**Kick-off: radio-controlled four-wheeled load carrier**

Growers, forestry crews and site contractors want a small unmanned ground vehicle to carry supplies along tracks and aisles where a van can't go. We will build 500 a year and sell through dealers, who also service them. It is a middle-priced product: cost matters, but not ahead of a safe stop.

**Work**
- Payload 40 kg, as two 20 kg loads put on and taken off by hand. They must stay aboard without straps on a 12 degree slope. No powered or remote release.
- 18 km/h, and 40 km on a charge, laden on level dirt.
- Climb a 12 degree slope laden, and hold there without power.
- Turn round in a 1.2 m aisle, laden, on concrete.
- 90 mm ground clearance.
- The driver steers by radio, with a forward view over the load.
- If the link fails or someone strikes a stop button, stop within 3 m from full speed on the level, laden.

**Handling**
- Fits a van space 900 long, 800 wide and 800 mm high, aerials on.
- Empty mass 54 kg. Two people lift it, 270 N at each end. It must also stand a 200 N forward push at the top of its frame.

**Environment and service**
- Outdoors, IP54.
- At most 42 V when fully charged.
- Tyres are the dealers' stock size, AT 4.10-6 (310 mm over the tread, 96 mm wide, 6 inch bead). They must change without opening any drive part.
- One mechanic with hand tools must reach battery and electronics.

**Our shop**
We are a steel fabricator. Frames are welded by hand, so expect a couple of millimetres of scatter between them. Our tumbler takes pieces up to 300 mm. There is money for dies for small pieces, but none for hull-sized ones.

**Design reasoning**

**What the brief asks of each wheel**

I plan on 101 kg laden: 40 kg of load and 61 kg of vehicle. My estimate of the vehicle is 58.4 kg, already over target; the rest is margin. That is 248 N a wheel.
- Level dirt, rolling coefficient 0.08: 0.08 × 991 N = 79 N in all, or 3.1 N m a wheel.
- 12 degree climb: 991 × (0.208 + 0.078) = 284 N, or 11.0 N m a wheel.
- Turning on the spot on concrete, friction 0.8: 0.8 × 248 × 242.5/381 × 0.155 = 19.6 N m a wheel. At friction 1.0 it is 24.5.
- 18 km/h on a 310 mm tyre: 308 rpm.

The turn sets the peak torque and the climb sets the continuous torque.

**1. Steer by wheel speed**

Steered front wheels can't turn this vehicle inside 1.2 m. Running the two sides at different speeds can: the tyres' corners stay inside a circle of 1.05 m. Wheelbase is 485 mm and track 588 mm. A longer wheelbase would raise the scrubbing torque.

**2. One direct-drive motor in each wheel**

One motor a side with chains would need 39 N m for the turn, so a bigger motor or a reducer, and chains in the mud. Four hub motors avoid both.
- Each is rated at 13 N m, with 26 N m at peak. A stator 105 mm across and 40 mm long stands inside thirty turning magnets, with a gap of 0.58 mm.
- At 0.94 N m per ampere, 308 rpm takes 0.94 × 32.3 = 30 V of the nominal 36 V.
- Turning exceeds the rating, so a thermistor limits how long it lasts.

**3. A fixed axle, clamped on a flat**

The motor's torque and the wheel's load both end in one 16 mm hollow axle of 42CrMo4, which also carries the leads. With three times the static load on one wheel, 743 N × 70 mm on the 321 mm³ left at the flat gives 162 MPa. Four M8 screws press a plate on the flat with about 22 kN. The plate stands 1 mm clear of its seat, so all that force reaches the axle.

**4. A tyre that comes off with the motor shut**

A split rim would put the tyre's pressure on screws and open the motor at every puncture. A one-piece rim with a drop well lets the tyre be levered off.

**5. Stopping without power**

Holding on 12 degrees takes 8.0 N m a wheel. A bought spring-applied brake of 15 N m sits between hull and wheel. Alone, on hard ground that adds little drag, four of them stop the vehicle in 25 × 101/(2 × 387 N) = 3.3 m, which is too long. So relays also short each motor's phases, which adds an estimated 17 to 27 N m a wheel above 1 m/s. The stop button cuts the coils of contactor and relays directly, whatever the software does. It stands about 440 mm above the ground, where it can be struck from above.

**6. Two slopes and fixed toes carry the load**

On a flat deck an unstrapped load can shift between its stops. The rack is a ridge with two 30 degree slopes, and each 20 kg load leans on a toe. On a 12 degree hill the less favoured slope still leans 18 degrees toward its toe. Rails of 3 mm folded angle carry the edges, and a 20 × 3 mm strip runs down each middle.

A 10 mm rod across each end is the lifting handle. At 270 N in the middle of the longer 246 mm span it sees 169 MPa, against 235 for S235.

**7. A hoop behind the load**

The camera sits 768 mm up, 309 mm above the ridge, on a 146 mm post that stands on the hoop. Straight on the hoop it would sit 146 mm lower, and loads 163/0.866 = 188 mm thick would hide the way ahead. The hoop also carries both radios and takes the push: 100 N × 294 mm on each 20 × 20 × 2 mm leg gives 40 MPa. The same push at the post's top, 450 mm above the legs' feet, gives them 61 MPa, but may lift the rear wheels.

**8. A sealed tub with the rack hinged over it**

The hull is a 1.5 mm steel tub, 584 × 460 mm, with no hole in its floor. Switchgear stands on studs in strips and channels welded inside, and the motor controllers on bonded heat spreaders. The rack covers the lid, so two M8 bolts come out and the rack swings back about 80 degrees, until a strap props it on the rear wall. Two toggle latches then free the lid.

Hand-welded frames won't match. Slots give 2 mm each way along the hull, and a shim gauged for each side takes up the width. Rack and hull then stay a pair.

**9. Battery low between the axles**

Ten groups of eight 21700 cells give 42 V full and 36 V × 40 Ah = 1,440 Wh. Forty kilometres takes 79 N × 40 km = 880 Wh at the wheels. Charging to 41 V forgoes about a tenth of the charge, and brakes, coils and radios take about 40 W for 40/18 = 2.2 h, or 90 Wh, so the drive itself needs 880/(0.9 × 1,440 − 90) = 73% efficiency. Groups of twelve would need only 880/(0.9 × 2,160 − 90) = 47%, but weigh 40 × 68 g = 2.7 kg more. The bought holders have twelve places a row; the four empty ones are spread, so that the cells bear the straps' load evenly. Each cell has a fusible neck. Peak draw is 60 A, behind an 80 A fuse: 60/8 = 7.5 A from each cell, which is rated for 10 A.

**How the pieces are made**
- Hull, lid, rails and steel plates: laser cut and, where needed, folded, with no dies of their own. Pieces too long for the tumbler have hand-met edges brushed to 0.3 mm.
- Rims, covers and stator carriers: die-cast A380, at 2,000 of each a year. They need draft, and the rim's die needs two slides for the well. Bearing seats are turned afterwards.
- Rack and hoop tubes: sawn square tube. Closed hollows are vented for welding.
- Radio brackets and camera mount: printed ASA.
- Bought: tyres, cells, wound stators, bearings, brakes, controllers, switchgear, radios and camera.

**Leads**

Three phase wires and a sensor lead leave each motor through the axle's bore. They end in a 14 mm plug that passes the 16 mm axle seat. One five-core lead serves the hoop, tied down its left leg. It enters the rear wall close to the hinge, so it follows the swing.

**Order of assembly**
1. Weld hull, lid and rack; try the rack on, tack the shims, paint.
2. Build each wheel: valve, ring and magnets in the rim, outer cover, stator lowered in on a press, inner cover, tyre, brake.
3. Fit the motor sockets and brake relays. Push the axles in, clamp them, screw the brakes on from inside, and plug the motors in.
4. Fit controllers, the other switchgear and harness, then the tested battery; its plug goes in last.
5. Latch the lid, hinge and bolt the rack, fit camera and radios.
6. Test stop button and link loss with the wheels off the ground.

**Check against the brief**

Softer stop, lower mass, speed in the cold, thick loads and the push at the camera post hold up the release. The model below doesn't have these changes yet.

| Target | Verdict |
|---|---|
| Van space 900 × 800 × 800 | Met: 810 (over the strap) × 684 × 778 mm |
| Mass 54 kg | **Missed**: about 58 kg |
| Payload 40 kg, no straps | To be tested, also with thick loads: at the rear, one over 275 × 0.5 − 9 × 0.866 − 3 = 127 mm thick meets the hoop's crossbar before its toe, so the crossbar must go higher or be reckoned as the stop. How thick a front load may be before a full stop tips it over its toe has to be worked out too |
| 18 km/h | **Missed** with a battery below 3 °C; otherwise to be tested: charging ends at 41/10 = 4.10 V a group, close under the 4.15 V that also holds the speed down, and 18 km/h takes 30 V of the nominal 36 V, so little is left when the pack is nearly empty |
| 40 km | To be tested: charging ends at 41 V, so the drive needs about 73% efficiency |
| Forward view over the load | Met by calculation with loads 200 mm thick: they top at 459 + 200 × 0.866 = 632 mm, and over the front one's corner, 378 mm ahead of the lens, the driver sees the ground from 768 × 378/136 = 2,135 mm, about 2.1 m, ahead of it. **Missed** with loads from 309/0.866 = 357 mm thick, which still block it: the van leaves the camera only 800 − 778 = 22 mm more, so the buyer must name the thickest load, or a taller, folding post must go in. What lies between is to be tested, and so is steering by radio, whose handset and screen aren't in the model yet |
| 12 degree climb and hold | Met by calculation: 11.0 of 13 N m, 8.0 of 15 N m |
| 1.2 m aisle | Fits at 1.05 m; motor heating to be tested |
| Clearance 90 mm | Met: 109 under the brakes, 136 under the hull |
| Stop in 3 m | To be tested |
| Lift and push | Rods and hoop legs hold by calculation; welds to be tested. The lift itself is **missed** until the mass comes down: about 290 N an end against 270, which puts 182 MPa on the rods. At the camera post's top the push may lift the empty vehicle's rear wheels when the brakes are on: 200 N × 0.751 m = 150 N m, against 58.4 × 9.81 × 0.2425 = 139 N m. The buyer must say whether the post counts as the frame's top; if it does, it must be shorter or give way |
| IP54 | To be tested, the lid's seal first |
| 42 V | Met: 10 × 4.2 V = 42 V when full |
| Tyres, service access | Stock size met: 310 × 96 mm, on a bead seat of 152.4 mm or 6 inches; tyre change and access to be tried with hand tools |
| Cost | Not costed; complete bought hub motors should be priced against ours |

**Weak spots still open**
- Mass: wheels with their motors and brakes are about 25 kg and the battery 7 kg. Still fewer cells would cost range. The 58.4 − 54 = 4.4 kg over target, and what the resistors add, must come off hull, lid and rack, whose stiffness has to be worked out again.
- There are no springs. With one wheel unloaded the open tub twists an estimated 7 mm, and the rack's hinge shares that load. Its share, and whether the lid still seals when twisted, have to be worked out with the new stiffness.
- On grippy concrete a full stop may lift the rear wheels. With the laden centre of mass near 290 mm, that starts at 9.81 × 242.5/290 = 8.2 m/s². Resistors in the relays' shorts must keep the stop below that, yet above an average of 25/(2 × (3 − 0.2 × 5)) = 6.3 m/s², if link, relays and brakes take 0.2 s to act; their size has to be worked out.
- A battery above 4.15 V in any group, or below 3 °C, can't take braking current, so speed is then held to 2 m/s. That is 7.2 km/h: before release the buyer must accept it, or a braking resistor must go in despite its mass and price. At other times each cell in a group of eight takes 12/8 = 1.5 times the braking current of one in a group of twelve. The controllers must limit it to what the cell's maker allows for charging; that limit has still to be set.

design.py (build123d, millimetres) builds the pieces and their assembly, and ends with product, the parts list, where each made piece names the folder of its shop programs. Its other words: bodies: what moves as one, the first standing still; joins: how the copies of a body hold; joints: a tree, each at 0 in the pose drawn; stops: copies that meet at the end of a range; followers: pushed along until they touch; rolls: how it runs on the floor; cables: drawn only; order: each copy with the way it comes from, and how far; show: about six seconds of the product at work; along: threaded on before the wire is fixed; carries: the load of its use; yearly: how many are made in a year; spec: the ratings, loads, sizes and flows of such a product; drives: what moves each axis; tools: tool points with their payload. Part 1 of 4:

FILE: design.py
"""Radio-controlled skid-steer load carrier on four hub motors. The front is at -x, the camera hoop at the rear."""
from math import acos, atan2, cos, degrees, hypot, radians, sin, sqrt, tan

from build123d import *


# ---------------------------------------------------------------- running gear
LENGTH, WIDTH, TYRE_D, TYRE_W = 795, 684, 310, 96
AXLE_X, WHEEL_Y, AXLE_Z = (LENGTH - TYRE_D) / 2, (WIDTH - TYRE_W) / 2, TYRE_D / 2
LEFT, RIGHT, FRONT, REAR = -1, 1, -1, 1
SIDES = ENDS = (-1, 1)
# name, end, side, turn of the hub, turn of the tyre, turn of the valve elbow
WHEELS = [("front left", FRONT, LEFT, -16, 84, -86), ("front right", FRONT, RIGHT, 0, 12, -86),
          ("rear left", REAR, LEFT, 177, 12, 95), ("rear right", REAR, RIGHT, 0, 12, -86)]

# Wheel pieces: z is the axle, outward from the tyre's middle.
TREAD_PITCHES, KNOB_H, SIPE, CARCASS = 15, 7.5, 2.6, 5
SHOULDER_R, SHOULDER_Z, BULGE_R, SIDE_RIB_R = 139, 34, 114, 126
LABEL_R, LABEL_W, LABEL_ARC, PIP_PAIRS, PIP_D = 103, 10, 40, (80, -30), 6
BEAD_SEAT_R = 152.4 / 2  # 6 inch bead seat, 5 degree taper
RIM_R, RIM_Z, RIM_LIP_Z, RIM_EDGE_Z, RIM_DISH_R, RIM_LAND_R = 85, 32, 27.5, 28.3, 73.5, 78.5
BEAD_Z, BEAD_TIGHT, HUMP_H, WELL_R, WELL_Z, WEB_Z, PILOT_R = 18.5, 0.3, 0.8, 66.5, 15.2, 17, 55.5
BEAD_TOE_R = BEAD_SEAT_R - (RIM_LIP_Z - BEAD_Z) * tan(radians(5))
VALVE_R, VALVE_ANGLE, VALVE_TILT, VALVE_STEM_D, VALVE_BEND_R, VALVE_STEM_L, VALVE_CAP = 68.5, -30, 25, 4.5, 5, 15, (7, 8)
VALVE_D, VALVE_PITCH, VALVE_THREAD, VALVE_FOOT, VALVE_BORE, VALVE_SEAL = 5, 0.8, 6, (7, 3), 2.2, (5.1, 8, 1)
VALVE_SEAT_D, VALVE_SEAT_DEPTH, VALVE_TAP, VALVE_DRILL = 9, 0.3, 7, 9
VALVE_NOTCH_D = 10  # the outer cover's edge gives the valve 1 of room
RING_R, RING_BORE_R, RING_Z, RING_TAP, RING_DRILL, BOND = 64, 56.1, 22, 11, 14, 0.02
MAGNETS, MAGNET_W, MAGNET_T, STACK = 30, 11.65, 3, 40
STACK_Z = WEB_Z - STACK / 2  # the middle of magnets and stator
SLOTS, STATOR_R, STATOR_BORE_R, YOKE_R, SHOE_R, TOOTH_W, SLOT_MOUTH = 27, 52.5, 28.5, 33, 51, 5.2, 3.4
COIL_R, COIL_Z = 48, STACK / 2 + 6
HALL_ANGLES, HALL_R, HALL_ARC, HALL_IN_R, HALL_OUT_R, PCB = (-40, 0, 40), 50, 94, 31, 52, 1.6
COVER_SCREWS, COVER_PCD, COVER_R, COVER_EDGE_Z = 6, 120, 65, 25.5
COVER_Z, COVER_WALL, SPIGOT_Z, SPIGOT_IN_R = 21, 3, 17.5, 53
INNER_SHIFT = 2 * RING_Z - WEB_Z - COVER_Z  # the inner cover sits so much further from the tyre's middle than the outer
HEAD_SEAT_Z, HEAD_SEAT_D = COVER_Z + 2.5, 7.4
BOSS_R, BOSS_Z, BOSS_RECESS_R, BOSS_RECESS = 23, 43, 17, 1
DOME_Z, DOME_MID = 37.5, (46, 33)
RIB_W, RIB_DRAFT, RIB_H = 3.6, 12, 14
RIB_PATH = [(20, 4.5, 41), (48, 14, 38), (62.5, 8, 27.5)]  # outward, aside, crest
OUTER_BEARING, INNER_BEARING, BEARING_Z = (15, 32, 9, 20.4), (17, 40, 12, 24.4), 24  # 6002 and 6203
SEAL_D, SEAL_W, INNER_BOSS_R, INNER_BOSS_Z, COVER_EYE_D = 28, 5, 24.5, 44, 19
HEX_FLATS, HEX_FOOT_Z, HEX_Z, HEX_PLAY = 36, 39.5, 47, 0.3  # the inner cover's drive for the brake
BRAKE_D, BRAKE_L, BRAKE_HUB_D, BRAKE_HUB_L, BRAKE_HUB_Z, BRAKE_PILOT, BRAKE_RECESS = 92, 18, 48, 7, 9.5, 17.1, (28, 3.5)
BRAKE_SCREW_R, BRAKE_SCREW_ANGLE, BRAKE_TAP, BRAKE_SCREW_HOLE, BRAKE_CONNECTOR, BRAKE_LEAD_HOLE = 39, 35, 11, 7, (7, 6), 8.5
BEARING_BOSS, RELIEF_D, SEAT_TIGHT, JOURNAL_PLAY = 4, 26, 0.02, 0.01  # the turning rings are tight (N7), the standing rings slide (g6)
AXLE_END, AXLE_D, AXLE_FLAT, AXLE_BORE, AXLE_BORE_DEPTH = -110, 16, 7, 9.5, 86
COLLAR_D, COLLAR_Z, HUB_D, HUB_R, HUB_Z = 24, -4, 20, 17, 16
WINDOW_W, WINDOW_L, WINDOW_Z, WINDOW_FLOOR, KEY, KEY_L, KEY_Z, KEYWAY = 8, 14, -21.5, -2, 6, 18, 6, 3.5
CARRIER_L, CARRIER_WEB, CARRIER_RIM, CARRIER_LIP, CARRIER_WINDOWS, CARRIER_WINDOW_D = 36, (4, 8), 3.5, (32.5, 4), 5, 5
STATOR_PIN_X, STATOR_PIN_D, STATOR_PIN_L = -30.4, 2, 10
LINER_T = 0.6
BEARING_SHIM = (15.1, 20, 0.5)  # gauged from 0.1 to 1.0 for an end play of 0.05 to 0.15
LEAD_IN, DRAFT, EDGE_BREAK = 0.5, 2, 0.3

# ---------------------------------------------------------------- hull
HULL_X, HULL_Y, HULL_Z, HULL_T = 292, 230, 136, 1.5
FLOOR = HULL_Z + HULL_T
LID_Z, LID_T, LID_RIM, CREASE_X, LID_SLOPE = 278, 1.5, 20, -44, 10
LID_PLAY, LID_END_PLAY = 1.2, 2.5  # at each side and at each end, for the scatter of lid and tub
GASKET_W, GASKET_T, GASKET_SQUEEZE, CORNER_GAP = 10, 6, 2.2, 0.2
AXLE_HOLE, GROMMET_BORE, GROMMET_GROOVE = 22, 16.3, 22.4  # squeezed 16%
CHANNEL_W, CHANNEL_H, PLATE_T = 76, 25, 3
FRAME_T, FLOOR_STRINGER_H, KNEE_TOP, KNEE_HEAD, KNEE_THROAT, KNEE_R = 2, 35, 264, 14, 40, 12
SEAT_W, SEAT_L, SEAT_Y, SEAT_TOP, SEAT_TAP, SEAT_DRILL = 50, 38, 205, AXLE_Z + 6, 12, 16
CLAMP_L, CLAMP_T, CLAMP_HOLES = 37, 10, (30, 17)  # screws at 9 N m, 22 kN in all
BAR_W, BAR_BOTTOM, LUG_X, LUG_BOLT_Z, LUG_T = 25, 225, -36, 289, 5
LUG_W, LUG_BOTTOM, LUG_PAD_T, WELD_LAND = 21, 227, 4, 2  # the hull's lug lies behind the side bar
# The scatter of the two weldments: slots take it along the hull, and a gauged shim on each lug takes it across
LUG_FLOAT, LUG_SHIM_T, LUG_PLAY, LUG_LEAD_IN, LUG_LEAD_ANGLE = 2, 2, 0.3, 3.5, 30
HINGE_Y, HINGE_Z, HINGE_BUSH, HINGE_PLAY, FOOT_TAB_T = 85, 240, (6.4, 10, 8), 0.3, 4
REAR_PAD, REAR_PAD_HOLES = (44, 106), 76  # the pad takes the load of the hinge down the wall to the floor
# Rear wall, from left to right: place, hole
PANEL_Z = 205
PANEL = {"mast": (-195, 16.3), "charge": (-125, 16.3), "isolator": (0, 22.3), "vent": (125, 12.3), "stop": (195, 16.3)}
LATCH_X, LATCH_Z, LATCH_OUT, LATCH_CRANK, LATCH_L, LATCH_W, LATCH_T = 0, 219, 11.2, 12, 61, 22, 2
HOOK_OUT, HOOK_Z, HOOK_MOUTH, LOOP_WIRE, LOOP_W, LOOP_H, KEEPER_W, LATCH_FOOT = 7.1, 257, 35, 4.5, 26, 25, 30, 30

# ---------------------------------------------------------------- rack and hoop
APEX_X, APEX_Z, RACK_SLOPE, RACK_Y = 25, 459, 30, 160
RAIL_L, RAIL_H, RAIL_W, RAIL_CORNERS, RAIL_CORNER_R = 348, 40, 40, (64, 315), 12
SIDE_PLATE_L, SIDE_PLATE_H, SIDE_PLATE_AT, SIDE_PLATE_HOLE = 80, 40, {FRONT: 198, REAR: 188}, (-16, 20, 4.5)
HEAVY, STOUT, MIDDLE, LIGHT = (25, 2, 3), (20, 2, 2.5), (20, 1.5, 2.5), (15, 1.5, 2.5)  # square tubes: size, wall, corner
BEAM_Z, FRONT_TUBE_AT, STUB_AT, STUB_L, STUB_OUT, VENT_D = 316.5, 336, 296, 60, 15, 4
STRINGER_W, TOE_W, TOE_H, FRONT_STRINGER_L, REAR_STRINGER_L = 20, 40, 22, 350, 322
TOE_R = 6  # inside the toe's bend, in S355
REAR_TOE_AT, REAR_TOE_H, REAR_TOE_T = 286, 22, 4
STOP_AT, STOP_OUT, STOP_UP, STOP_SHELF, STOP_BOX, STOP_BOLTS = 174, 44, 24, (86, 64), (52, 36, 28), 68
ROD_D, BUSH_D, BUSH_L = 10, 16, 40
ROD_TAP, ROD_DRILL = 14, 18
STRAP_HOLES, STRAP_END, STRAP_CORNER, STRAP_ANGLE, STRAP_OUT, STRAP_T = 91, 12, 7, 45, 6, 4
HOOP_X, HOOP_Y, HOOP_SHOULDER, HOOP_TOP, CROSSBAR_Z = 310, 224, 477, 595, 460
# The foot tube's rounded corner touches the rear rails
FOOT_TOP = APEX_Z - (HOOP_X - MIDDLE[0] / 2 - MIDDLE[2] - APEX_X) * tan(radians(RACK_SLOPE)) - MIDDLE[2] * (1 / cos(radians(RACK_SLOPE)) - 1)
HOOP_BOTTOM = FOOT_TOP - MIDDLE[0]
HOOP_RISE = HOOP_TOP - HOOP_SHOULDER
HINGE_X = HOOP_X + (BAR_W - MIDDLE[0]) / 2
TAB_X, TAB_L, TAB_W, TAB_Y = 304, 64, 40, 75
TAB_Z = HOOP_TOP - MIDDLE[0] / 2 - PLATE_T
AERIAL_X, AERIAL_Y, AERIAL_HOLE, TRANSMITTER_BOLT_X, RECEIVER_BOLT_X, TAB_BOLTS = 348, -6, 7, 362, 334, 24
PRINT_T, BRACKET_X, BRACKET_H, BRACKET_L, UPRIGHT_X, UPRIGHT_H, RECEIVER_BASE_X = 4, 339.5, 52, 27, 352.5, 44, 328
TRANSMITTER, TRANSMITTER_SCREWS, RECEIVER, RECEIVER_SCREWS = (4.5, 30, 45), (-20, -42), (10, 26, 37), (14, 34)
TAB_AERIAL_HOLE = 7.5  # with room for the paint
FINS, FIN_H, FIN_W, FIN_PITCH, SMA_BLOCK = 10, 1, 2, 4, (8, 8, 4)
RADIO_TAP, RADIO_INLET, RADIO_BOOT = 6, 554, (6, 4, 8)
CAMERA, CAMERA_X, CAMERA_Z, LENS_D, LENS_L, CHEEK_T, MOUNT_SCREWS = 19, 322, 768, 17, 9, 3, 10  # 19 mm micro camera
CAMERA_POST_L, POST_TIES, CAMERA_LEAD_D, CAMERA_LEAD_Y = 146, (630, 690), 2, 6  # the post lifts the camera's view over the load
CAMERA_POST_TOP = HOOP_TOP + MIDDLE[0] / 2 + CAMERA_POST_L
AERIAL_L, STUB_AERIAL_L, MAST_CABLE_D, MAST_CABLE_X = 108, 44, 5, 316
LEG_TIES, SLANT_TIES, TOP_TIE_Y, RADIO_TIE_Z, TIE_W, TIE_T = (316, 436), (28, 128), -35, -33, 3, 1

SERIES, PARALLEL, CELL_D, CELL_L, CELL_PITCH = 10, 8, 21, 70, 23  # 21700 cells
ROW_PLACES, EMPTY_PLACES = 12, (1, 4, 7, 10)  # the holder's places in a row, and those left empty
HOLDER, HOLDER_T, HOLDER_FOOT_D, HOLDER_FOOT_H = (246, 282), 8, 14, 3
BUS_T, BUS_W, BUS_L, BUS_NOTCH_D, WELD_PAD_D, FUSE_NECK = 0.3, 21, 270, 12, 6, 1.2
PACK_PLAY, PACK_STOP_T, PACK_STOP_H, PAD_T, PAD_FREE = 1, 1.5, 20, 3, 4
PACK_COVER, PACK_COVER_T, PACK_SKIRT = (249, 283), 2, 12  # length and width inside the skirt
LOWER_PAD, UPPER_PAD, PAD_CORNER = (242, 274), (220, 261), 4
PACK_Z = FLOOR + PAD_T + HOLDER_FOOT_H
CELL_TOP = PACK_Z + CELL_L
PACK_TOP = CELL_TOP + HOLDER_FOOT_H + PAD_T + PACK_COVER_T
TERMINAL_X, TERMINAL_L, TERMINAL_W, TERMINAL_T, TERMINAL_EYE_Y, TERMINAL_SCREWS, PACK_LEAD_D = 117, 242, 12, 2, -92, (-115, -69, 69, 115), 6
TAP_Y, TAP_HOLE, TAP_FUSE, TAP_SLOT, TAP_SLOT_AT = 137, 4, (2.4, 7), (18, 7), (-105, 133.5)
# Units on the pack's cover: place along x, body, distance of the two posts
PACK_UNITS = {"bms": (-98, (46, 104, 16), 72), "fuse": (98, (26, 56, 20), 30)}
PACK_STRAP_X, PACK_STRAP_Y, PACK_STRAP_T, PACK_STUD_Y = 60, 148, 2, 159
SPREADER_X, SPREADER, SPREADER_T = 164, (76, 180), 5
CONTROLLER, CONTROLLER_SCREWS, CONTROLLER_LIFT, BLOCK_H = (52, 160), (46, 110), 5, 12
TRANSISTOR, TRANSISTOR_X, TRANSISTOR_PITCH = (16, 10), 29, 15
THERMAL_PAD, THERMAL_PAD_T, THERMAL_PAD_FITTED, THERMAL_PAD_CORNER, CLAMP_BAR, CLAMP_BAR_X = (18, 90), 0.5, 0.4, 2, (9, 86), 31.5
PHASE_BLOCK, PHASE_PITCH, HALL_SOCKET, BRAKE_SOCKET, POWER_BLOCK, SERIAL_SOCKET = (20, 70), 6, (20, 42), (20, 24), (-14, 7), (-18, 35)
STRIP_Y, STRIP_W, STRIP_END, STRIP_T = 186, 79, 10, 1.5
DECK, BAY_Y, FOOT_T = FLOOR + STRIP_T, 196, 3
# Units on the stud strips: place, body, distance of the two studs
UNITS = {"socket": ((-95, BAY_Y), (72, 28, 22), 86), "feed fuses": ((55, BAY_Y), (50, 44, 20), 64),
         "contactor": ((135, BAY_Y), (40, 40, 52), 56), "resistor": ((-112, 160), (50, 16, 16), 64),
         "converter": ((-90, -BAY_Y), (60, 46, 22), 74), "diode": ((168, 160), (30, 14, 16), 44),
         "supply fuse": ((105, 160), (30, 14, 16), 44), "charge fuse": ((0, 160), (30, 14, 16), 44), "sense fuse": ((0, 216), (30, 14, 16), 44)}
UNIT_POSTS = {"socket": [(-28, 0), (28, 0)], "feed fuses": [(15, 0), (-15, 12), (-15, -12)], "contactor": [(-10, 0), (10, 0)]}
POST_D, POST_H, PACK_PLUG, PLUG_NOSE, PLUG_GRIP = 12, 6, (34, 18, 30), 12, 0.02
# Units in the axle channels, in line with each axle: distance from the middle, body, distance of the two studs
BRAKE_RELAY, MOTOR_SOCKET = (55, (44, 35, 36), 58), (112, (18, 24, 23), 34)
MOTOR_PLUG_D, MOTOR_PLUG_L = 14, 24
BOARD, BOARD_AT, BOARD_HOLES, BOARD_MIDDLE_HOLE, STANDOFF_L = (150, 52), (70, -BAY_Y), (142, 44), 14, 10
BOARD_Z, STANDOFF_D, STUD_L = FLOOR + STANDOFF_L, 4.2, 12
# Sockets of the control board: the place of each one's middle
BOARD_SOCKETS = {"supply": (-57, 19), "front": (-42, 19), "rear": (-27, 19), "stop": (-12, 19), "pack": (2, 19), "relays": (26, 19), "coil": (40, 19),
                 "precharge": (58, 19), "mast": (30, -19)}

# ---------------------------------------------------------------- fasteners
CAP_HEAD = {2: (3.8, 1.5), 3: (5.5, 2.5), 4: (7, 3), 6: (10, 5), 8: (13, 6)}  # head, key
CLEAR = {2: 2.4, 3: 3.4, 4: 4.5, 6: 6.6, 8: 9}
WASHER_T = 1.6
TAPPING_PILOT, TAPPING_CLEAR = 2.8, 4  # for 3.5 tapping screws
TAP_DRILL = {3: 2.5, 4: 3.3, 5: 4.2, 6: 5, 8: 6.8}
UP, DOWN = (Align.CENTER, Align.CENTER, Align.MIN), (Align.CENTER, Align.CENTER, Align.MAX)
ON_EDGE = (Align.CENTER, Align.MIN)


# ================================================================ shared features
def grid(dx, dy):
    return [(i * dx / 2, j * dy / 2) for i in SIDES for j in SIDES]


def polar(r, angle):
    return r * cos(radians(angle)), r * sin(radians(angle))


def lean(height, angle=DRAFT):
    return height * tan(radians(angle))


def outline(points, plane=Plane.XZ):
    """A closed sketch through points; a pair of points is an arc through the first to the second."""
    with BuildSketch(plane) as sketch:
        with BuildLine():
            here = points[0]
            for point in [*points[1:], points[0]]:
                if isinstance(point[0], tuple):
                    ThreePointArc(here, *point)
                    here = point[1]
                elif point != here:
                    Line(here, point)
                    here = point
        make_face()
    return sketch.sketch


def spun(points, mode=Mode.ADD):
    """Revolves an (r, z) outline about z."""
    return revolve(outline(points), Axis.Z, mode=mode)


def fold(start, length, t, angle=90, radius=None):
    """A bend of inside radius t, unless one is given. start: x along the bend, y the way the sheet runs, z inward. Gives the same for the flange."""
    outside = (radius or t) + t
    axis = Axis(start.origin + start.z_dir * outside, start.x_dir)
    with BuildSketch(Plane(start.origin, start.x_dir, -start.y_dir)) as section:
        Rectangle(length, t, align=ON_EDGE)
    revolve(section.sketch, axis, angle)
    inward = start.z_dir.rotate(axis, angle)
    return Plane(axis.position - inward * outside, start.x_dir, inward)


def flange(plane, width, height, t):
    """A plain flange on a bend. Gives the plane at its far edge."""
    with BuildSketch(plane) as face:
        Rectangle(width, height, align=ON_EDGE)
    extrude(face.sketch, t, plane.z_dir)
    return Plane(plane.origin + plane.y_dir * height, plane.x_dir, plane.z_dir)


def edge(origin, outward, inward=(0, 0, 1)):
    """Where a bend starts."""
    return Plane(origin, Vector(outward).cross(Vector(inward)), inward)


def brushed(blank, t, free=lambda side: True):
    """A piece of sheet or tube that is too long for the tumbler, with those of its cut edges broken that stay free."""
    with BuildPart() as piece:
        add(blank)
        rims = [side for face in faces() if 2 * face.area > (t + 0.02) * sum(side.length for side in face.edges()) for side in face.edges()]
        chamfer([side for side in rims if rims.count(side) == 1 and free(side)], EDGE_BREAK)
    return piece.part


def tapped(plane, d, depth, drilled):
    """A blind tapped hole under the plane's origin."""
    core = TAP_DRILL[d] / 2
    hole = outline([(0, 0), (d / 2, 0), (d / 2, -depth), (core, -depth), (core, -drilled), (0, -drilled - core * 0.6)],
                   Plane(plane.origin, plane.x_dir, -plane.y_dir))
    revolve(hole, Axis(plane.origin, plane.z_dir), mode=Mode.SUBTRACT)


def square_tube(section, length, start=0, end=0, holes=()):
    """A sawn tube along z; the mitres lean along x. holes: (d, z, side), through the wall toward -y or +y."""
    size, wall, corner = section
    with BuildPart() as tube:
        with BuildSketch(Plane.XY.offset(-size)):
            RectangleRounded(size, size, corner)
            RectangleRounded(size - 2 * wall, size - 2 * wall, corner - wall, mode=Mode.SUBTRACT)
        extrude(amount=length + 2 * size)
        split(bisect_by=Plane((0, 0, 0), z_dir=(-lean(1, start), 0, 1)), keep=Keep.TOP)
        split(bisect_by=Plane((0, 0, length), z_dir=(-lean(1, end), 0, 1)), keep=Keep.BOTTOM)
        for d, z, side in holes:
            with BuildSketch(Plane((0, 0, z), z_dir=(0, side, 0))):
                Circle(d / 2)
            extrude(amount=size, mode=Mode.SUBTRACT)
    return tube.part


def plate(width, length, t, holes=(), d=0, corner=2):
    with BuildPart() as flat:
        with BuildSketch():
            RectangleRounded(width, length, corner)
            if holes:
                with Locations(*holes):
                    Circle(d / 2, mode=Mode.SUBTRACT)
        extrude(amount=t)
    return flat.part


def ring(bore, outside, width):
    with BuildPart() as part:
        with BuildSketch():
            Circle(outside / 2)
            Circle(bore / 2, mode=Mode.SUBTRACT)
        extrude(amount=width)
    return part.part


# ================================================================ tyre and rim
def carcass(inset):
    """The tyre's section from one sidewall over the crown to the other, inset from its outside."""
    foot, bulge = (RIM_R + 0.5 + inset * 0.3, RIM_LIP_Z - inset * 1.1), (BULGE_R, TYRE_W / 2 - 1 - inset)
    shoulder, crown = (SHOULDER_R - inset * 0.8, SHOULDER_Z - inset * 0.7), (AXLE_Z - KNOB_H - inset, 0)
    other = lambda p: (p[0], -p[1])
    return [foot, (bulge, shoulder), (crown, other(shoulder)), (other(bulge), other(foot))]


def knob(angle, z, tilt, root_r, half_outline, height):
    """A knob in two halves with a sipe between; its outline runs across the tread."""
    seat = Plane((root_r, 0, z), (-sin(radians(tilt)), 0, cos(radians(tilt))), (cos(radians(tilt)), 0, sin(radians(tilt))))
    seat = Plane(Rot(0, 0, angle) * seat.location)
    with BuildPart() as halves:
        for hand in SIDES:
            extrude(outline([(u, hand * (v + SIPE / 2 - 0.9)) for u, v in half_outline], seat), height, seat.z_dir)
    return halves.part


def sidewall_relief():
    """The blank label panel, and the mould's round pips in two pairs."""
    with BuildSketch() as panel:
        with BuildLine() as middle:
            CenterArc((0, 0), LABEL_R, PIP_PAIRS[0], LABEL_ARC)
        SlotArc(middle.edge(), LABEL_W)
    with BuildSketch() as pips:
        with Locations(*[polar(LABEL_R, angle + step) for angle in PIP_PAIRS for step in (0, LABEL_ARC)]):
            Circle(PIP_D / 2)
            Circle(PIP_D / 4, mode=Mode.SUBTRACT)
    for sketch, height in ((panel, 0.5), (pips, 1.2)):
        with BuildPart() as relief:
            spun(carcass(-height))
            extrude(sketch.sketch, TYRE_W, mode=Mode.INTERSECT)
        yield relief.part


def make_tyre():
    """AT 4.10-6, tubeless, without its lettering; 1 bar, 1.4 at most. Its beads are drawn free, 0.3 into their seats."""
    pitch = 360 / TREAD_PITCHES
    wide = lambda half: [(-half, 0.9), (half, 0.9), (half, 10.5), (half / 2, 10.5), (0, 8), (-half / 2, 10.5), (-half, 10.5)]
    blunt = [(-8, 0.9), (8, 0.9), (8, 6), (2, 10), (-8, 10)]
    club = [(-8, 0.7), (9, 0.7), (9, 4), (4, 5.5), (0, 3.5), (-8, 3.5)]
    with BuildPart() as tread:
        add(knob(0, 0, 0, AXLE_Z - 11, wide(11), 12))
        for side in SIDES:
            add(knob(pitch / 2, side * 20, side * 18, AXLE_Z - 14, wide(12), 13))
            add(knob(0, side * 32, side * 46, SHOULDER_R - 2.5, [(side * u, v) for u, v in blunt], 10))
            for angle in (-pitch / 4, pitch / 4):
                add(knob(angle, side * 40.5, side * 69, SIDE_RIB_R - 1.5, [(-side * u, v) for u, v in club], 5.2))
        spun([(0, -TYRE_W / 2), (AXLE_Z - 22, -TYRE_W / 2), (AXLE_Z - 4, -36), ((AXLE_Z - 0.9, -22), (AXLE_Z, -6)), (AXLE_Z, 6),
              ((AXLE_Z - 0.9, 22), (AXLE_Z - 4, 36)), (AXLE_Z - 22, TYRE_W / 2), (0, TYRE_W / 2)], Mode.INTERSECT)
    reliefs = list(sidewall_relief())
    with BuildPart() as tyre:
        heel, toe = BEAD_SEAT_R - BEAD_TIGHT, BEAD_TOE_R - BEAD_TIGHT
        spun([(toe, BEAD_Z), (heel, RIM_LIP_Z), *carcass(0), (heel, -RIM_LIP_Z), (toe, -BEAD_Z)])
        for relief in reliefs:
            add(relief)
        spun([(RING_R, BEAD_Z), (toe, BEAD_Z), *carcass(CARCASS), (toe, -BEAD_Z), (RING_R, -BEAD_Z)], Mode.SUBTRACT)
        with PolarLocations(0, TREAD_PITCHES):
            add(tread.part)
    return tyre.part


def make_valve_elbow():
    """Bent valve stem with its cap; z = 0 on its seal. It leans out of the dish, so that a pump's chuck goes on.
    It swivels in its hexagonal foot, which a 7 mm spanner tightens on the bare rim."""
    (flats, foot_h), (cap_d, cap_l) = VALVE_FOOT, VALVE_CAP
    with BuildPart() as elbow:
        with BuildLine(Plane.XZ) as stem:
            Line((0, -VALVE_THREAD), (0, foot_h + LEAD_IN))
            JernArc((0, foot_h + LEAD_IN), (0, 1), VALVE_BEND_R, VALVE_TILT - 90)
        knee = Plane(max((Vector(end) for end in stem.vertices()), key=lambda point: point.Z), z_dir=(cos(radians(VALVE_TILT)), 0, sin(radians(VALVE_TILT))))
        with BuildSketch(Plane.XY.offset(-VALVE_THREAD)):
            Circle(VALVE_STEM_D / 2)
        sweep(path=stem.wire())
        with Locations(knee):
            Cylinder(VALVE_STEM_D / 2, VALVE_STEM_L, align=UP)
        with Locations(knee.offset(VALVE_STEM_L)):
            Cylinder(cap_d / 2, cap_l, align=UP)
        chamfer(faces().sort_by(Axis(knee.origin, knee.z_dir))[-1].edges(), LEAD_IN)
        with BuildSketch():
            RegularPolygon(flats / 2, 6, major_radius=False)
        extrude(amount=foot_h)
        Cylinder(VALVE_D / 2, VALVE_THREAD, align=DOWN)
        Cylinder(VALVE_BORE / 2, 2 * VALVE_THREAD, mode=Mode.SUBTRACT)
    return elbow.part


def rim_section():
    """From the web's pilot bore along the rotor ring's seat, round the inner lip, through the well and round the outer lip."""
    hump = BEAD_TOE_R + HUMP_H
    side = [(WELL_R, WELL_Z - 1), (WELL_R + 0.8, WELL_Z), (hump - 0.8, BEAD_Z - 2), (hump, BEAD_Z - 1.2), (BEAD_TOE_R, BEAD_Z), (BEAD_SEAT_R, RIM_LIP_Z - 0.2),
            (RIM_R - 0.6, RIM_LIP_Z + 0.2), (RIM_R, RIM_EDGE_Z), (RIM_R - 0.15, RIM_Z - 2), (RIM_R - 0.8, RIM_Z - 0.6), (RIM_R - 2.2, RIM_Z), (RIM_LAND_R, RIM_Z),
            (RIM_DISH_R + 1.9, RIM_Z - 1.3), (RIM_DISH_R + 0.4, RIM_LIP_Z), (RIM_DISH_R, COVER_Z)]
    both = [*[(r, -z) for r, z in reversed(side)], *side]
    on_arc = lambda point: abs(point[1]) in (RIM_Z - 0.6, RIM_Z - 1.3)
    curved = [(point, both[k + 1]) if on_arc(point) else point for k, point in enumerate(both) if not on_arc(both[k - 1])]
    return [(PILOT_R, WEB_Z), (RING_R, WEB_Z), (RING_R, LEAD_IN - COVER_Z), (RING_R + LEAD_IN, -COVER_Z), *curved, (PILOT_R, COVER_Z)]


def make_rim():
    """One-piece die-cast rim, 6 x 2.15, with bead humps and a drop well: the tyre is levered off with the motor shut, and no screw bears its pressure.
    The web stops rotor ring and magnets, and the outer cover's screws drive it. Well."""
    with BuildPart() as rim:
        spun(rim_section())
        with Locations((0, 0, COVER_Z)):
            with PolarLocations(COVER_PCD / 2, COVER_SCREWS):
                Hole(CLEAR[4] / 2, COVER_Z - WEB_Z)
            with Locations(polar(VALVE_R, VALVE_ANGLE)):
                Hole(VALVE_SEAT_D / 2, VALVE_SEAT_DEPTH)
        tapped(Plane((*polar(VALVE_R, VALVE_ANGLE), COVER_Z)), VALVE_D, VALVE_TAP, VALVE_DRILL)
    return rim.part


# ================================================================ hub motor
def make_rotor_ring():
    """Steel back iron, bonded in the rim."""
    c, outside = LEAD_IN, RING_R - BOND
    with BuildPart() as back_iron:
        spun([(RING_BORE_R + c, -RING_Z), (outside - c, -RING_Z), (outside, c - RING_Z), (outside, RING_Z - c), (outside - c, RING_Z),
              (RING_BORE_R + c, RING_Z), (RING_BORE_R, RING_Z - c), (RING_BORE_R, c - RING_Z)])
        for face in SIDES:
            for k in range(COVER_SCREWS):
                tapped(Plane((*polar(COVER_PCD / 2, k * 360 / COVER_SCREWS), face * RING_Z), z_dir=(0, 0, face)), 4, RING_TAP, RING_DRILL)
    return back_iron.part


def make_magnet():
    """Arc magnet. Thirty fill the ring edge to edge, 0.1 apart, which sets their pitch."""
    back = RING_BORE_R - BOND
    with BuildPart() as magnet:
        with BuildSketch(Plane.XY.offset(-STACK / 2)):
            Circle(back)
            Circle(back - MAGNET_T, mode=Mode.SUBTRACT)
            half = degrees(MAGNET_W / 2 / back)
            Polygon((0, 0), polar(RING_R, -half), polar(RING_R, half), align=None, mode=Mode.INTERSECT)
        extrude(amount=STACK)
    return magnet.part


def cover_dome(boss_r, pilot_r):
    """A cover's outside, from the foot of its boss out and down to the spigot."""
    fit = pilot_r - 0.02
    return [(boss_r, DOME_Z), (DOME_MID, (COVER_R - 0.7, COVER_EDGE_Z + 0.5)), (COVER_R - 0.15, COVER_EDGE_Z - 0.3), (COVER_R, COVER_Z),
            (fit, COVER_Z), (fit, SPIGOT_Z + LEAD_IN), (fit - LEAD_IN, SPIGOT_Z), (0, SPIGOT_Z)]


def cover_room(bearing):
    """A cover's hollow, from the spigot in to the shoulder of the bearing seat."""
    seat, boss = (bearing[1] - SEAT_TIGHT) / 2, bearing[1] / 2 + BEARING_BOSS
    return [(0, SPIGOT_Z), (SPIGOT_IN_R + 0.5, SPIGOT_Z), (SPIGOT_IN_R, 25.5), ((SPIGOT_IN_R - 0.6, 26.8), (SPIGOT_IN_R - 1.8, 27.8)),
            ((40, DOME_MID[1] - 1.3), (boss + 2, DOME_Z - COVER_WALL)), ((boss + 1, DOME_Z - COVER_WALL - 0.4), (boss + 0.5, DOME_Z - COVER_WALL - 1.4)),
            (boss, BEARING_Z), (seat + LEAD_IN, BEARING_Z), (seat, BEARING_Z + LEAD_IN), (seat, BEARING_Z + bearing[2])]


def cover_screw_holes():
    with PolarLocations(COVER_PCD / 2, COVER_SCREWS):
        Hole(CLEAR[4] / 2)
        with Locations((0, 0, HEAD_SEAT_Z)):
            Cone(HEAD_SEAT_D / 2, HEAD_SEAT_D / 2 + lean(8), 8, align=UP, mode=Mode.SUBTRACT)


def valve_notch():
    """The room that the outer cover leaves round the valve, with draft from the cover's face."""
    with BuildPart() as room:
        with Locations((*polar(VALVE_R, VALVE_ANGLE), SPIGOT_Z)):
            Cone(VALVE_NOTCH_D / 2, VALVE_NOTCH_D / 2 + lean(RIB_H), RIB_H, align=UP)
    return room.part


def make_outer_cover():
    """Die-cast dome with a centre boss and twelve cranked ribs, two round each screw."""
    foot = RIB_W / 2 + lean(RIB_H, RIB_DRAFT)
    with BuildPart() as petal:
        for hand in SIDES:
            points = [Vector(x, hand * y, z) for x, y, z in RIB_PATH]
            for a, b in zip(points, points[1:]):
                section = outline([(-RIB_W / 2, 0), (RIB_W / 2, 0), (foot, -RIB_H), (-foot, -RIB_H)], Plane(a, (0, 1, 0), (1, 0, 0)))
                extrude(section, (b - a).length, (b - a).normalized())
        split(bisect_by=Plane.XY.offset(COVER_Z + 1))
    with BuildPart() as cover:
        spun([(0, BOSS_Z - BOSS_RECESS), (BOSS_RECESS_R - 0.3, BOSS_Z - BOSS_RECESS), (BOSS_RECESS_R, BOSS_Z), (BOSS_R - 1.5, BOSS_Z),
              (BOSS_R - 0.5, BOSS_Z - 0.8), *cover_dome(BOSS_R + 1, PILOT_R)])
        with PolarLocations(0, COVER_SCREWS):
            add(petal.part)
        floor = BOSS_Z - BOSS_RECESS - COVER_WALL
        spun([*cover_room(OUTER_BEARING), (RELIEF_D / 2, BEARING_Z + OUTER_BEARING[2]), (RELIEF_D / 2 - 0.5, floor), (0, floor)], Mode.SUBTRACT)
        cover_screw_holes()
        add(valve_notch(), mode=Mode.SUBTRACT)
    return cover.part


def make_inner_cover():
    """Die-cast plain dome with seats for the inner bearing and the shaft seal. Its hexagonal boss drives the brake's hub."""
    shoulder, rise, corner = BEARING_Z + INNER_BEARING[2], HEX_Z - HEX_FOOT_Z, HEX_FLATS / sqrt(3)
    with BuildPart() as cover:
        with BuildSketch(Plane.XY.offset(HEX_FOOT_Z)):
            RegularPolygon(corner, 6)
            fillet(vertices(), 2)
        extrude(amount=rise, taper=DRAFT)
        chamfer(edges().group_by(Axis.Z)[-1], 2 * LEAD_IN)
        spun([(0, INNER_BOSS_Z), (SEAL_D / 2 - 1, INNER_BOSS_Z), (SEAL_D / 2, HEX_Z), (0, HEX_Z)], Mode.SUBTRACT)
        spun([(0, HEX_FOOT_Z), (INNER_BOSS_R - 1.5, HEX_FOOT_Z), *cover_dome(INNER_BOSS_R + 1, RING_BORE_R)])
        spun([*cover_room(INNER_BEARING), (SEAL_D / 2 + LEAD_IN, shoulder), (SEAL_D / 2, shoulder + LEAD_IN), (SEAL_D / 2, shoulder + SEAL_W + LEAD_IN),
              (COVER_EYE_D / 2, shoulder + SEAL_W + LEAD_IN), (COVER_EYE_D / 2, INNER_BOSS_Z), (0, INNER_BOSS_Z)], Mode.SUBTRACT)
        cover_screw_holes()
    return cover.part


# The holding brake lies between hull and wheel: x up, z = 0 on the hull's side
BRAKE_SCREWS = [polar(BRAKE_SCREW_R, side * BRAKE_SCREW_ANGLE) for side in SIDES]


def make_brake_body():
    """Enclosed spring-applied brake, centred on the axle and screwed to the hull's side. Its keyed two-pole connector stands through the wall;
    the two screws that show below the hull's floor release it for towing."""
    r, pilot, cavity, (recess_d, recess) = BRAKE_D / 2, BRAKE_PILOT / 2, BRAKE_HUB_D / 2 + 0.2, BRAKE_RECESS
    floor, c = BRAKE_HUB_Z - 0.3, LEAD_IN
    with BuildPart() as body:
        spun([(recess_d / 2, 0), (r, 0), (r, BRAKE_L - 2), (r - 2, BRAKE_L), (cavity + c, BRAKE_L), (cavity, BRAKE_L - c), (cavity, floor),
              (pilot + c, floor), (pilot, floor - c), (pilot, recess), (recess_d / 2, recess)])
        with Locations(*BRAKE_SCREWS):
            Cylinder(6 / 2, BRAKE_TAP, align=UP, mode=Mode.SUBTRACT)
        with Locations((BRAKE_SCREW_R, 0)):
            Cylinder(BRAKE_CONNECTOR[0] / 2, BRAKE_CONNECTOR[1], align=DOWN)
        with Locations(*[(-x, y) for x, y in BRAKE_SCREWS]):
            Cylinder(CAP_HEAD[4][0] / 2, 4, align=DOWN)
    return body.part


def make_brake_hub():
    """The brake's turning part, which slides on the inner cover's hexagon."""
    with BuildPart() as brake_hub:
        with BuildSketch():
            Circle(BRAKE_HUB_D / 2)
            RegularPolygon((HEX_FLATS + HEX_PLAY) / 2, 6, major_radius=False, mode=Mode.SUBTRACT)
        extrude(amount=BRAKE_HUB_L)
    return brake_hub.part


def make_shaft_seal():
    """Radial shaft seal 17 x 28 x 5."""
    shaft = INNER_BEARING[0] / 2
    with BuildPart() as seal:
        spun([(SEAL_D / 2, 0), (SEAL_D / 2, SEAL_W), (shaft + 1.2, SEAL_W), (shaft, 1.5), (shaft + 1.5, 0.5), (shaft + 2.2, SEAL_W - 1.4), (SEAL_D / 2 - 1.4, SEAL_W - 1.4), (SEAL_D / 2 - 1.4, 0)])
    return seal.part


def axle_steps():
    """The axle's diameters from its hull end outward: (diameter, z where it ends). The bearings slide on; the carrier's seat is 0.04 tight."""
    return [(AXLE_D - 0.1, SEAT_Y + SEAT_L / 2 - WHEEL_Y), (INNER_BEARING[0] - 0.1, -INNER_BOSS_Z - INNER_SHIFT - 2), (INNER_BEARING[0] - JOURNAL_PLAY, -BEARING_Z - INNER_SHIFT),
            (COLLAR_D, COLLAR_Z), (HUB_D + 0.04, HUB_Z), (HUB_D - 0.4, BEARING_Z - BEARING_SHIM[2]), (OUTER_BEARING[0] - JOURNAL_PLAY, BEARING_Z + OUTER_BEARING[2] + 1)]


def make_axle():
    """Hollow fixed axle of quenched and tempered bar, with a clamping flat, a window for the leads and a keyway, all toward +x."""
    steps, z = axle_steps(), AXLE_END
    profile = [(0, z), (steps[0][0] / 2 - LEAD_IN, z)]
    for k, (d, end) in enumerate(steps):
        profile += [(d / 2, z + LEAD_IN * (k == 0)), (d / 2, end - LEAD_IN * (k == len(steps) - 1))]
        z = end
    with BuildPart() as axle:
        spun([*profile, (steps[-1][0] / 2 - LEAD_IN, z), (0, z)])
        bore = AXLE_BORE / 2
        spun([(0, AXLE_END), (bore + LEAD_IN, AXLE_END), (bore, AXLE_END + LEAD_IN), (bore, AXLE_END + AXLE_BORE_DEPTH),
              (0, AXLE_END + AXLE_BORE_DEPTH + lean(bore, 20))], Mode.SUBTRACT)
        with Locations((AXLE_FLAT, 0, SEAT_Y - WHEEL_Y)):
            Box(AXLE_D, AXLE_D, CLAMP_L + 0.4, align=(Align.MIN, Align.CENTER, Align.CENTER), mode=Mode.SUBTRACT)
        for floor, middle, length, width in ((WINDOW_FLOOR, WINDOW_Z, WINDOW_L, WINDOW_W), (HUB_D / 2 - KEYWAY, KEY_Z, KEY_L, KEY)):
            with BuildSketch(Plane.YZ.offset(floor)):
                with Locations((0, middle)):
                    SlotOverall(length, width, rotation=90)
            extrude(amount=COLLAR_D, mode=Mode.SUBTRACT)
    return axle.part


def make_window_liner():
    """Oval grommet that keeps the leads off the window's edges; z = 0 on the collar."""
    with BuildPart() as liner:
        for grow, height in ((-0.04, -COLLAR_D / 4), (2, 1)):
            with BuildSketch():
                SlotOverall(WINDOW_L + grow, WINDOW_W + grow)
                SlotOverall(WINDOW_L - 2 * LINER_T, WINDOW_W - 2 * LINER_T, mode=Mode.SUBTRACT)
            extrude(amount=height)
    return liner.part


def make_lead_bush():
    """Flanged bush in the mouth of the axle's bore."""
    fit, bore = AXLE_BORE / 2 - 0.02, AXLE_BORE / 2 - LINER_T
    with BuildPart() as bush:
        spun([(bore, 8), (bore, -0.5), (bore + 1, -1.5), (fit + 2, -1.5), (fit + 2, 0), (fit, 0), (fit, 8)])
    return bush.part


def make_key():
    """DIN 6885 A 6 x 6 x 18."""
    with BuildPart() as key:
        with BuildSketch(Plane.YZ):
            SlotOverall(KEY_L, KEY, rotation=90)
        extrude(amount=KEY)
    return key.part


def make_stator_carrier():
    """Die-cast spider between axle and stator. A pin in its lip clocks the stator's leads to the axle's window."""
    (web_low, web_high), (lip_r, lip_h), start, end = CARRIER_WEB, CARRIER_LIP, WEB_Z - CARRIER_L, WEB_Z
    seat, rim, bore = STATOR_BORE_R - BOND, STATOR_BORE_R - CARRIER_RIM, HUB_D / 2
    with BuildPart() as carrier:
        spun([(bore + LEAD_IN, COLLAR_Z), (HUB_R - lean(web_low - COLLAR_Z, 4), COLLAR_Z), (HUB_R, web_low - 1), (HUB_R + 1, web_low), (rim - 1, web_low),
              (rim, web_low - 1), (rim + lean(web_low - start, 3), start), (seat - LEAD_IN, start), (seat, start + LEAD_IN), (seat, end), (lip_r, end),
              (lip_r - lean(lip_h), end + lip_h), (rim + lean(end + lip_h - web_high, 4), end + lip_h), (rim, web_high + 1), (rim - 1, web_high),
              (HUB_R + 1, web_high), (HUB_R, web_high + 1), (HUB_R - lean(HUB_Z - web_high, 4), HUB_Z), (bore, HUB_Z), (bore, COLLAR_Z + LEAD_IN)])
        with Locations((0, 0, web_low)):
            with PolarLocations((HUB_R + rim) / 2, CARRIER_WINDOWS, 36):
                Cone(CARRIER_WINDOW_D / 2, CARRIER_WINDOW_D / 2 + lean(web_high - web_low, 5), web_high - web_low, align=UP, mode=Mode.SUBTRACT)
        Box(bore - KEYWAY + KEY + 0.3, KEY + 0.04, 2 * STACK, align=(Align.MIN, Align.CENTER, Align.CENTER), mode=Mode.SUBTRACT)
        with Locations((STATOR_PIN_X, 0)):
            Hole(STATOR_PIN_D / 2)
    return carrier.part


def make_stator_pin():
    """Spring pin, as fitted."""
    return ring(STATOR_PIN_D * 0.6, STATOR_PIN_D, STATOR_PIN_L)


def make_stator():
    """Laminated stack, with a slot toward +x, a hole for the pin and notches for the Hall latches."""
    with BuildPart() as stator:
        with BuildSketch(Plane.XY.offset(-STACK / 2)):
            Circle(STATOR_R)
            Circle(SHOE_R, mode=Mode.SUBTRACT)
            with PolarLocations(SHOE_R, SLOTS):
                Rectangle(8, SLOT_MOUTH, mode=Mode.SUBTRACT)
            with PolarLocations((YOKE_R + SHOE_R) / 2, SLOTS, 180 / SLOTS):
                Rectangle(SHOE_R - YOKE_R + 2, TOOTH_W)
            Circle(YOKE_R)
            Circle(STATOR_BORE_R, mode=Mode.SUBTRACT)
            with Locations((STATOR_PIN_X, 0)):
                Circle(STATOR_PIN_D / 2 + 0.05, mode=Mode.SUBTRACT)
        extrude(amount=STACK)
        with Locations(*[Rot(0, 0, angle) * Pos(HALL_R, 0, -STACK / 2) for angle in HALL_ANGLES]):
            Box(6, 5.4, 5, align=UP, mode=Mode.SUBTRACT)
    return stator.part


def make_winding():
    """The stator's 27 coils and the ring of wires that joins them."""
    with BuildPart() as coil:
        for r in (YOKE_R + 0.1, COIL_R):
            with BuildSketch(Plane.YZ.offset(r)):
                RectangleRounded(2 * lean(r, 180 / SLOTS) - 0.5, 2 * COIL_Z, 3)
        loft()
        Box(2 * SHOE_R, TOOTH_W + 0.1, STACK + 0.1, align=(Align.MIN, Align.CENTER, Align.CENTER), mode=Mode.SUBTRACT)
    with BuildPart() as winding:
        spun([(YOKE_R - 2, 1 - COIL_Z), (YOKE_R + 1.5, 1 - COIL_Z), (YOKE_R + 1.5, -STACK / 2 - 0.5), (YOKE_R - 2, -STACK / 2 - 0.5)])
        with PolarLocations(0, SLOTS, 180 / SLOTS):
            add(coil.part)
    return winding.part


def make_hall_board():
    """Curved bare board on the coil ends, for three Hall latches in the slots and a thermistor."""
    half = HALL_ARC / 2
    with BuildPart() as board:
        extrude(outline([polar(HALL_IN_R, -half), polar(HALL_OUT_R, -half), ((HALL_OUT_R, 0), polar(HALL_OUT_R, half)),
                         polar(HALL_IN_R, half), ((HALL_IN_R, 0), polar(HALL_IN_R, -half))], Plane.XY), PCB, (0, 0, 1))
    return board.part


# ================================================================ hull
def wall_top(x):
    """Height of the hull's edge, which presses into the lid's gasket."""
    return LID_Z - LID_T - GASKET_T + GASKET_SQUEEZE - lean(max(CREASE_X - x, 0), LID_SLOPE)


def unit_studs(name):
    (x, y), _, apart = UNITS[name]
    return [(x + end * apart / 2, y) for end in ENDS]


STRAP_STUD_PLACES = grid(2 * PACK_STRAP_X, 2 * PACK_STUD_Y)
# place and thickness clamped
STUDS = [(p, PACK_STRAP_T) for p in STRAP_STUD_PLACES] + [(p, FOOT_T) for name in UNITS for p in unit_studs(name)]
BOARD_SCREWS = [*grid(*BOARD_HOLES), *[(BOARD_MIDDLE_HOLE, side * BOARD_HOLES[1] / 2) for side in SIDES]]
STANDOFFS = [(BOARD_AT[0] + x, BOARD_AT[1] + y) for x, y in BOARD_SCREWS]
CHANNEL_STUDS = [place for side in SIDES for k in SIDES for place in ((0, side * BRAKE_RELAY[0] + k * BRAKE_RELAY[2] / 2), (k * MOTOR_SOCKET[2] / 2, side * MOTOR_SOCKET[0]))]

def folded_tub():
    """Unpierced floor with four walls folded up; the brakes cover the holes round each axle; z = 0 under it. The corners are welded shut, and drawn as folded"""
    t = HULL_T
    half_l, half_w, root = HULL_X - 2 * t, HULL_Y - 2 * t, HULL_Z + 2 * t
    with BuildPart() as tub:
        with BuildSketch():
            Rectangle(2 * half_l, 2 * half_w)
        extrude(amount=t)
        for end in ENDS:
            wall = fold(edge((end * half_l, 0, 0), (end, 0, 0)), 2 * half_w, t)
            flange(wall, 2 * (HULL_Y - t - CORNER_GAP), wall_top(end * HULL_X) - root, t)
        for side in SIDES:
            wall = fold(edge((0, side * half_w, 0), (0, side, 0)), 2 * half_l, t)
            corners = [(-HULL_X, root), (HULL_X, root), *[(x, wall_top(x)) for x in (HULL_X, CREASE_X, -HULL_X)]]
            extrude(outline([(side * x, z - root) for x, z in corners], wall), t, wall.z_dir)
        with BuildSketch(Plane.XZ):
            with Locations(*[(end * AXLE_X, AXLE_Z - HULL_Z) for end in ENDS]):
                Circle(AXLE_HOLE / 2)
                with Locations(*[(aside, up) for up, aside in BRAKE_SCREWS]):
                    Circle(BRAKE_SCREW_HOLE / 2)
                with Locations((0, BRAKE_SCREW_R)):
                    Circle(BRAKE_LEAD_HOLE / 2)
        extrude(amount=HULL_Y, both=True, mode=Mode.SUBTRACT)
        with BuildSketch(Plane.YZ):
            for y, d in PANEL.values():
                with Locations((y, PANEL_Z - HULL_Z)):
                    Circle(d / 2)
        extrude(amount=HULL_X, mode=Mode.SUBTRACT)
    return tub.part


def make_hull_tub():
    """Its upper edge and its four outer corners are broken; the lips of the corner seams lie in welds."""
    return brushed(folded_tub(), HULL_T, lambda side: side.length > HULL_Y or (side.length > LID_RIM and abs(side.center().Y) > HULL_Y - EDGE_BREAK and abs(side.center().X) > HULL_X - EDGE_BREAK))


def folded_lid():
    """Creased lid with a turned-down rim; z = 0 on top. The rim is welded at corners and crease, and drawn as folded"""
    t, down = LID_T, (0, 0, -1)
    half_l, half_w, rim = HULL_X + LID_END_PLAY - t, HULL_Y + LID_PLAY - t, LID_RIM - 2 * t
    rear_l, front_l = half_l - CREASE_X, (half_l + CREASE_X) / cos(radians(LID_SLOPE))
    relief, mitre = 1, lean(rim, LID_SLOPE / 2)
    with BuildPart() as lid:
        rear = edge((CREASE_X, 0, 0), (1, 0, 0), down)
        front = fold(edge((CREASE_X, 0, 0), (-1, 0, 0), down), 2 * half_w, t, LID_SLOPE)
        for panel, length, slope in ((rear, rear_l, 0), (front, front_l, LID_SLOPE)):
            skirt = fold(flange(panel, 2 * half_w, length, t), 2 * half_w, t, 90 - slope)
            flange(skirt, 2 * (half_w + t - CORNER_GAP), rim, t)
            for side in SIDES:
                start = edge(panel.from_local_coords((side * half_w, (length + relief) / 2)), panel.x_dir * side, panel.z_dir)
                skirt, half = fold(start, length - relief, t), (length - relief) / 2
                corners = [(half, 0), (half - mitre, rim), (-half - 2 * t - lean(rim, slope), rim), (-half - 2 * t, 0)]
                extrude(outline([(side * u, v) for u, v in corners], skirt), t, skirt.z_dir)
    return lid.part


def make_lid():
    """The rim's lower edge is broken; the short edges at corners and crease lie in welds."""
    return brushed(folded_lid(), LID_T, lambda side: side.length > HULL_Y)


def make_lid_gasket():
    """Firm self-adhesive foam strip, which keeps the latches over centre. It is laid against the rim,
    so that the hull's edge meets it wherever the lid sits; drawn unsqueezed."""
    half_l, half_w = HULL_X + LID_END_PLAY - 0.05, HULL_Y + LID_PLAY - 0.05
    top = [(x, -LID_T - lean(max(CREASE_X - x, 0), LID_SLOPE) - 0.02) for x in (-half_l, CREASE_X, half_l)]
    with BuildPart() as gasket:
        extrude(outline([*top, *[(x, z - GASKET_T) for x, z in reversed(top)]]), half_w, both=True)
        Box(2 * (half_l - GASKET_W), 2 * (half_w - GASKET_W), LID_Z, mode=Mode.SUBTRACT)
    return gasket.part


def stud_strip(side):
    """Carries the clinch studs of one side, so that none pierces the floor."""
    studs, standoffs = ([p for p in places if p[1] * side > 0] for places in ([place for place, _ in STUDS], STANDOFFS))
    first, last = (pick(x for x, _ in studs + standoffs) for pick in (min, max))
    with BuildPart() as strip:
        with BuildSketch():
            with Locations(((first + last) / 2, side * STRIP_Y)):
                RectangleRounded(last - first + 2 * STRIP_END, STRIP_W, 4)
            for places, d in ((studs, 4), (standoffs, STANDOFF_D)):
                if places:
                    with Locations(*places):
                        Circle(d / 2, mode=Mode.SUBTRACT)
        extrude(amount=STRIP_T)
    return strip.part


def make_left_stud_strip():
    return stud_strip(LEFT)


def make_right_stud_strip():
    return stud_strip(RIGHT)


def make_axle_channel():
    """Cross member on the floor under each pair of axle seats, with studs for two motor sockets and two brake relays."""
    t, length = PLATE_T, 2 * (HULL_Y - 2 * HULL_T)
    with BuildPart() as channel:
        Box(CHANNEL_W - 4 * t, length, t, align=UP)
        for end in ENDS:
            flange(fold(edge((end * (CHANNEL_W / 2 - 2 * t), 0, 0), (end, 0, 0)), length, t), length, CHANNEL_H - 2 * t, t)
        with Locations(*CHANNEL_STUDS):
            Hole(4 / 2)
    return channel.part


FLOOR_STRINGER_Y = HOLDER[1] / 2 + PACK_PLAY


def make_floor_stringer():
    """Stands on the floor beside the pack, from one axle channel to the other, and is welded from its outer side."""
    half, ramp = AXLE_X - CHANNEL_W / 2, 4 * (FLOOR_STRINGER_H - CHANNEL_H)
    side = [(half, 0), (half, CHANNEL_H), (half - ramp, FLOOR_STRINGER_H)]
    with BuildPart() as stringer:
        extrude(outline([*side, *[(-x, y) for x, y in reversed(side)]], Plane.XY), FRAME_T, (0, 0, 1))
    return stringer.part


def make_hull_knee():
    """Frames the hull's side behind a lug, and leads the rack's side load down to the floor stringer; x = 0 on the wall, y = 0 on the stud strip."""
    foot, low, top = HULL_Y - HULL_T - FLOOR_STRINGER_Y - FRAME_T, FLOOR_STRINGER_H - STRIP_T, KNEE_TOP - DECK
    with BuildPart() as knee:
        with BuildSketch():
            Polygon((0, 0), (foot, 0), (foot, low), (KNEE_THROAT, low), (KNEE_HEAD, top), (0, top), align=None)
            fillet(vertices().filter_by_position(Axis.X, KNEE_THROAT - 1, KNEE_THROAT + 1), KNEE_R)
        extrude(amount=FRAME_T / 2, both=True)
    return knee.part


def make_axle_seat():
    """Block with a reamed bore that is open at the top, so that the axle's flat stands proud; its lead-in is toward +y."""
    base = FLOOR + PLATE_T
    with BuildPart() as seat:
        Box(SEAT_W, SEAT_L, SEAT_TOP - base, align=UP)
        with BuildSketch(Plane.XZ):
            with Locations((0, AXLE_Z - base)):
                Circle(AXLE_D / 2)
        extrude(amount=SEAT_L, both=True, mode=Mode.SUBTRACT)
        with Locations(Plane((0, SEAT_L / 2, AXLE_Z - base), z_dir=(0, 1, 0))):
            Cone(AXLE_D / 2, AXLE_D / 2 + LEAD_IN, LEAD_IN, align=DOWN, mode=Mode.SUBTRACT)
        for x, y in grid(*CLAMP_HOLES):
            tapped(Plane((x, y, SEAT_TOP - base)), 8, SEAT_TAP, SEAT_DRILL)
    return seat.part


def make_clamp_plate():
    """Bridges the axle's flat, 1 clear of the seat, so that all the screws' force bears on the axle."""
    return plate(SEAT_W, CLAMP_L, CLAMP_T, grid(*CLAMP_HOLES), CLEAR[8], 3)


def make_axle_grommet():
    """Seals the axle in the hull's side; drawn unsqueezed, z = 0 on the wall's outside."""
    bore, groove, lip = GROMMET_BORE / 2, GROMMET_GROOVE / 2, GROMMET_GROOVE / 2 + 2
    with BuildPart() as grommet:
        spun([(bore, -HULL_T - 1.5), (groove, -HULL_T - 1.5), (groove + 0.8, -HULL_T), (groove, -HULL_T), (groove, 0), (lip, 0), (lip - 1, 3), (bore, 3)])
    return grommet.part


def eye_bar(length, hole, t):
    """Flat bar with a round end about a hole at the origin; it runs along +y."""
    with BuildPart() as bar:
        with BuildSketch():
            Rectangle(BAR_W, length, align=ON_EDGE)
            Circle(BAR_W / 2)
            Circle(hole / 2, mode=Mode.SUBTRACT)
        extrude(amount=t)
    return bar.part


LUG_TOP = BEAM_Z - HEAVY[0] / 2


def make_hull_lug():
    """The rack's beam lands on its top, with the bolt holes in line; the origin is the lug's middle."""
    return plate(LUG_W, LUG_TOP - LUG_BOTTOM, LUG_T, [(0, (LUG_TOP + LUG_BOTTOM) / 2 - LUG_BOLT_Z)], CLEAR[8], 1)


def make_lug_shim():
    """With the welded rack tried on its hull, shims of 0.5 to 4 are chosen that leave 0.1 to 0.5 at each tab, and tacked to the lugs before painting."""
    return plate(LUG_W, 2 * (LUG_TOP - LUG_BOLT_Z), LUG_SHIM_T, [(0, 0)], CLEAR[8], 1)


def make_lug_pad():
    """Stands the lug off the lid's rim."""
    return plate(LUG_W - 2 * WELD_LAND, BAR_W, LUG_PAD_T)


def make_rear_pad():
    """Folded angle that stiffens the rear wall. Its ear carries a pivot of the rack in the upper hole, so one piece serves both sides;
    z = 0 on the wall, x = 0 on the ear's outside."""
    t, (length, width), reach = PLATE_T, REAR_PAD, HINGE_X - HULL_X
    with BuildPart() as pad:
        with Locations((-2 * t, 0)):
            Box(length - 2 * t, width, t, align=(Align.MAX, Align.CENTER, Align.MIN))
        flange(fold(edge((-2 * t, 0, 0), (1, 0, 0)), width, t), width, reach + BAR_W / 2 - 2 * t, t)
        fillet(edges().filter_by(Axis.X).group_by(Axis.Z)[-1], 8)
        with Locations(*[Plane((0, end * REAR_PAD_HOLES / 2, reach), z_dir=(1, 0, 0)) for end in ENDS]):
            Hole(CLEAR[6] / 2)
    return pad.part
